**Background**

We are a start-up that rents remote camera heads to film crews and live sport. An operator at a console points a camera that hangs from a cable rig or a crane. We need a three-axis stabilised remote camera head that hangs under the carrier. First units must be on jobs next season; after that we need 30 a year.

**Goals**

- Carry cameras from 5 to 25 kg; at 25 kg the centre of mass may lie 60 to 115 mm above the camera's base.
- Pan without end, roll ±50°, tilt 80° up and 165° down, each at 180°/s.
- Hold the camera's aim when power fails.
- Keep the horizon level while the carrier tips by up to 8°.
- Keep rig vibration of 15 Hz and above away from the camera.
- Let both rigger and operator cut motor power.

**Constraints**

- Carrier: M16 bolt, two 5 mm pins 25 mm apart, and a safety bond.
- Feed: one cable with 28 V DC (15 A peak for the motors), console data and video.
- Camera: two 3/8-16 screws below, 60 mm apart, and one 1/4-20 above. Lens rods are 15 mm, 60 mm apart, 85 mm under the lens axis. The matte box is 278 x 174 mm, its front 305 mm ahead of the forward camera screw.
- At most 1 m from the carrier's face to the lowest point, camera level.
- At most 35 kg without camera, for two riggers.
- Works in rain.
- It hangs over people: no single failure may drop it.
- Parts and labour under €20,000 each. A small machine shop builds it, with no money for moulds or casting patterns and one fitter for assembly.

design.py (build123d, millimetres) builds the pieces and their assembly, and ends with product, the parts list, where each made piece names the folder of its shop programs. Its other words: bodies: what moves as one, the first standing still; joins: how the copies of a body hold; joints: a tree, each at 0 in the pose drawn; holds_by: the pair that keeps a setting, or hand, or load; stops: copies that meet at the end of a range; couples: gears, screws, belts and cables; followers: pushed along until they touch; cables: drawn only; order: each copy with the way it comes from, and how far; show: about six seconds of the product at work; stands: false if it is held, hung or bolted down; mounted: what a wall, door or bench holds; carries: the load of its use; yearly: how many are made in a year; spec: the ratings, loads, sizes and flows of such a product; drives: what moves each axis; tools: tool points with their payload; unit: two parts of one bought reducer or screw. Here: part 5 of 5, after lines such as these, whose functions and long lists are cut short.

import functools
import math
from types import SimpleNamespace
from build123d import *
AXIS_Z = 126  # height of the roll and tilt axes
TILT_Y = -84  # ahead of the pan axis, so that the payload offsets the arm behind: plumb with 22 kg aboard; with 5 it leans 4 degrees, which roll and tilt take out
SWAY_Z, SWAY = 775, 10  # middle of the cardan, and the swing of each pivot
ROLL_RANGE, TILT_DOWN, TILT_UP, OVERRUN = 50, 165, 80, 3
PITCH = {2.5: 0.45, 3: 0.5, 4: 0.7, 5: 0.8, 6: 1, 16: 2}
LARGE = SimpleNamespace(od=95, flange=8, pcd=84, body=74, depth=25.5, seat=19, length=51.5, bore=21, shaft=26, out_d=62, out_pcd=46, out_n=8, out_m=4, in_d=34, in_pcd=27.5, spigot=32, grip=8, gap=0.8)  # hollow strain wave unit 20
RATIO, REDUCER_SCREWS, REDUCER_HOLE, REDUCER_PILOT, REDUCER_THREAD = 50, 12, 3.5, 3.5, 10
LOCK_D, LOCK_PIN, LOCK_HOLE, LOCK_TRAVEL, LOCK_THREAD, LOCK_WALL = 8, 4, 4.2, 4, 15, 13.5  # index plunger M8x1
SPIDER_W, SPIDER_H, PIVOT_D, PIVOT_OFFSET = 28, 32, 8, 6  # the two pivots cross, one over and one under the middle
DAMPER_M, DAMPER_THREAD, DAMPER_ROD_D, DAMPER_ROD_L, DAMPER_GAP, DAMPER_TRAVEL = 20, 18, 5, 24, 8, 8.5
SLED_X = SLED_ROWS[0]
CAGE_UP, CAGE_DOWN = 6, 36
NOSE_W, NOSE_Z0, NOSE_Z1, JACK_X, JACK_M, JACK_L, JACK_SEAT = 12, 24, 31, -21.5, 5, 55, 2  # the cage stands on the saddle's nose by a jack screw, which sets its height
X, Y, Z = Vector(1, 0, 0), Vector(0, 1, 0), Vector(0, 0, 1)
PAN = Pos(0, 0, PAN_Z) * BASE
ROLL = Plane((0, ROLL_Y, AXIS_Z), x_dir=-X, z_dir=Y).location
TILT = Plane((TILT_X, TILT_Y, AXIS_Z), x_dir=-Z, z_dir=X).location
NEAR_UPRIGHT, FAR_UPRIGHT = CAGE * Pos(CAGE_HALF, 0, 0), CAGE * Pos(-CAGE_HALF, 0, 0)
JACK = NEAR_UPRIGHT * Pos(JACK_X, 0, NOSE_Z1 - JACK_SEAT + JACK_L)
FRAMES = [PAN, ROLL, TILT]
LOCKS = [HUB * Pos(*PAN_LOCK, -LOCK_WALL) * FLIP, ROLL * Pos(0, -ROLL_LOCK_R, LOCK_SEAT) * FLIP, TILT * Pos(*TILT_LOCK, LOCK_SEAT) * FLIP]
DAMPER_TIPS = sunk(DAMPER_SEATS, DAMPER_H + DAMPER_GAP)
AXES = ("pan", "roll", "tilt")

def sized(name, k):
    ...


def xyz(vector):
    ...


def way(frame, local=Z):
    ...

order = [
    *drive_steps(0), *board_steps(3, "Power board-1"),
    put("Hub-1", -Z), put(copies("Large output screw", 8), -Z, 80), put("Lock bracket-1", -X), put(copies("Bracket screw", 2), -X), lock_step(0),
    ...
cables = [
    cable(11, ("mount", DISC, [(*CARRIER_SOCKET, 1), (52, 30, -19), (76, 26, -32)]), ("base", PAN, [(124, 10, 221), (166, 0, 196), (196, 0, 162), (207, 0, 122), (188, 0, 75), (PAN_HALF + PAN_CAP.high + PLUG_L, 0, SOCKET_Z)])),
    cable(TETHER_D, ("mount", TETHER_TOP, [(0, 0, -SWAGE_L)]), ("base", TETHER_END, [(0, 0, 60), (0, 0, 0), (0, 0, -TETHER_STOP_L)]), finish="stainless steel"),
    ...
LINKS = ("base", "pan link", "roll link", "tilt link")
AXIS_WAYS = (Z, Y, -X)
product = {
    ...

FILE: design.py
    "joints": [
        {"name": "sway along", "type": "hinge", "on": "mount", "moves": "spider", "at": [0, 0, SWAY_Z + PIVOT_OFFSET], "axis": xyz(X), "range": [-SWAY, SWAY], "holds_by": ["Damper rod-1", "Damper plunger-1"]},
        {"name": "sway across", "type": "hinge", "on": "spider", "moves": "base", "at": [0, 0, SWAY_Z - PIVOT_OFFSET], "axis": xyz(Y), "range": [-SWAY, SWAY], "holds_by": ["Damper rod-2", "Damper plunger-2"]},
        *({"name": f"damper {n}", "type": "slide", "on": "mount", "moves": f"damper {n}", "at": xyz(tip.position), "axis": xyz(Z), "range": [-DAMPER_TRAVEL, DAMPER_TRAVEL]} for n, tip in enumerate(DAMPER_TIPS, 1)),
        {"name": "pan", "type": "hinge", "on": "base", "moves": "pan link", "at": xyz(PAN.position), "axis": xyz(Z)},  # endless, on its slip ring
        {"name": "roll", "type": "hinge", "on": "pan link", "moves": "roll link", "at": xyz(ROLL.position), "axis": xyz(Y), "range": [-ROLL_RANGE, ROLL_RANGE]},
        {"name": "tilt", "type": "hinge", "on": "roll link", "moves": "tilt link", "at": xyz(TILT.position), "axis": xyz(-X), "range": [-TILT_DOWN, TILT_UP]},
        {"name": "cage height", "type": "slide", "on": "tilt link", "moves": "cage", "at": xyz(NEAR_UPRIGHT.position), "axis": xyz(Z), "range": [-CAGE_DOWN, CAGE_UP], "holds_by": ["Tilt saddle-1", "Near upright-1"]},
        {"name": "jack", "type": "screw", "on": "cage", "moves": "jack", "at": xyz(JACK.position), "axis": xyz(-Z), "pitch": PITCH[JACK_M], "range": [360 * end / PITCH[JACK_M] for end in (-CAGE_DOWN, CAGE_UP)]},
        *({"name": f"{axis} rotor", "type": "hinge", "on": LINKS[k], "moves": f"{axis} rotor", "at": xyz((FRAMES[k] * Pos(0, 0, LARGE.seat)).position), "axis": xyz(AXIS_WAYS[k])} for k, axis in enumerate(AXES)),
        *({"name": f"{axis} lock", "type": "slide", "on": LINKS[k + 1], "moves": f"{axis} lock", "at": xyz(LOCKS[k].position), "axis": xyz(-way(LOCKS[k])), "range": [0, LOCK_TRAVEL],
           "holds_by": [f"Lock body-{k + 1}", f"Lock pin-{k + 1}"]} for k, axis in enumerate(AXES)),
    ],
    # The ranges of roll and tilt are the controller's; their lugs meet the stop pads 3 degrees further on
    "stops": [*({"joint": joint, "at": end * SWAY, "between": [f"Damper plunger-{n}", f"Damper body-{n}"]} for joint, end, n in (("sway along", 1, 1), ("sway along", -1, 3), ("sway across", 1, 2), ("sway across", -1, 4))),
              *({"joint": "cage height", "at": end, "between": ["Near upright-1", "Tilt saddle-1"]} for end in (-CAGE_DOWN, CAGE_UP))],
    "followers": [*({"joint": f"damper {n}", "between": [f"Damper rod-{n}", f"Damper plunger-{n}"], "toward": -1} for n in range(1, 5)),
                  {"joint": "cage height", "between": ["Jack screw-1", "Tilt saddle-1"], "toward": -1}],
    "couples": [{"follows": f"{axis} rotor", "drive": axis, "ratio": -RATIO, "between": [sized("reducer input", k), sized("reducer output", k)], "unit": True} for k, axis in enumerate(AXES)],
    # 0.75 N m x 50 x 0.7 is 26 N m, and 12 A gives 44; the small reducer bears 16 and 34
    "drives": [{"joint": axis, "by": [f"Stator-{k + 1}", f"Rotor-{k + 1}"], "rated": rated, "peak": peak, "speed": 180, "brake": False} for k, (axis, rated, peak) in enumerate(zip(AXES, (25, 25, 16), (42, 42, 34)))],
    "tools": [{"on": "Dovetail plate-1", "at": [SLED_X, TILT_Y, AXIS_Z], "payload_kg": 25}],
    "carries": [{"on": ["Dovetail plate-1"], "newtons": 245}],
    "cables": cables,
    "order": order,
    "show": [{"move": {"pan": -60, "tilt": -25}, "seconds": 1.2}, {"move": {"pan": 125, "tilt": 35, "roll": 20}, "seconds": 1.8}, {"move": {"pan": 40, "tilt": -95, "roll": -35}, "seconds": 1.6},
             {"move": {"pan": 0, "tilt": 0, "roll": 0}, "seconds": 1.4}],
    "stands": False,
    "mounted": ["Top boss-1"],
    "spec": {"grams": 27200, "volts": 28, "mates": [["Top boss-1", "M16"]]},
}
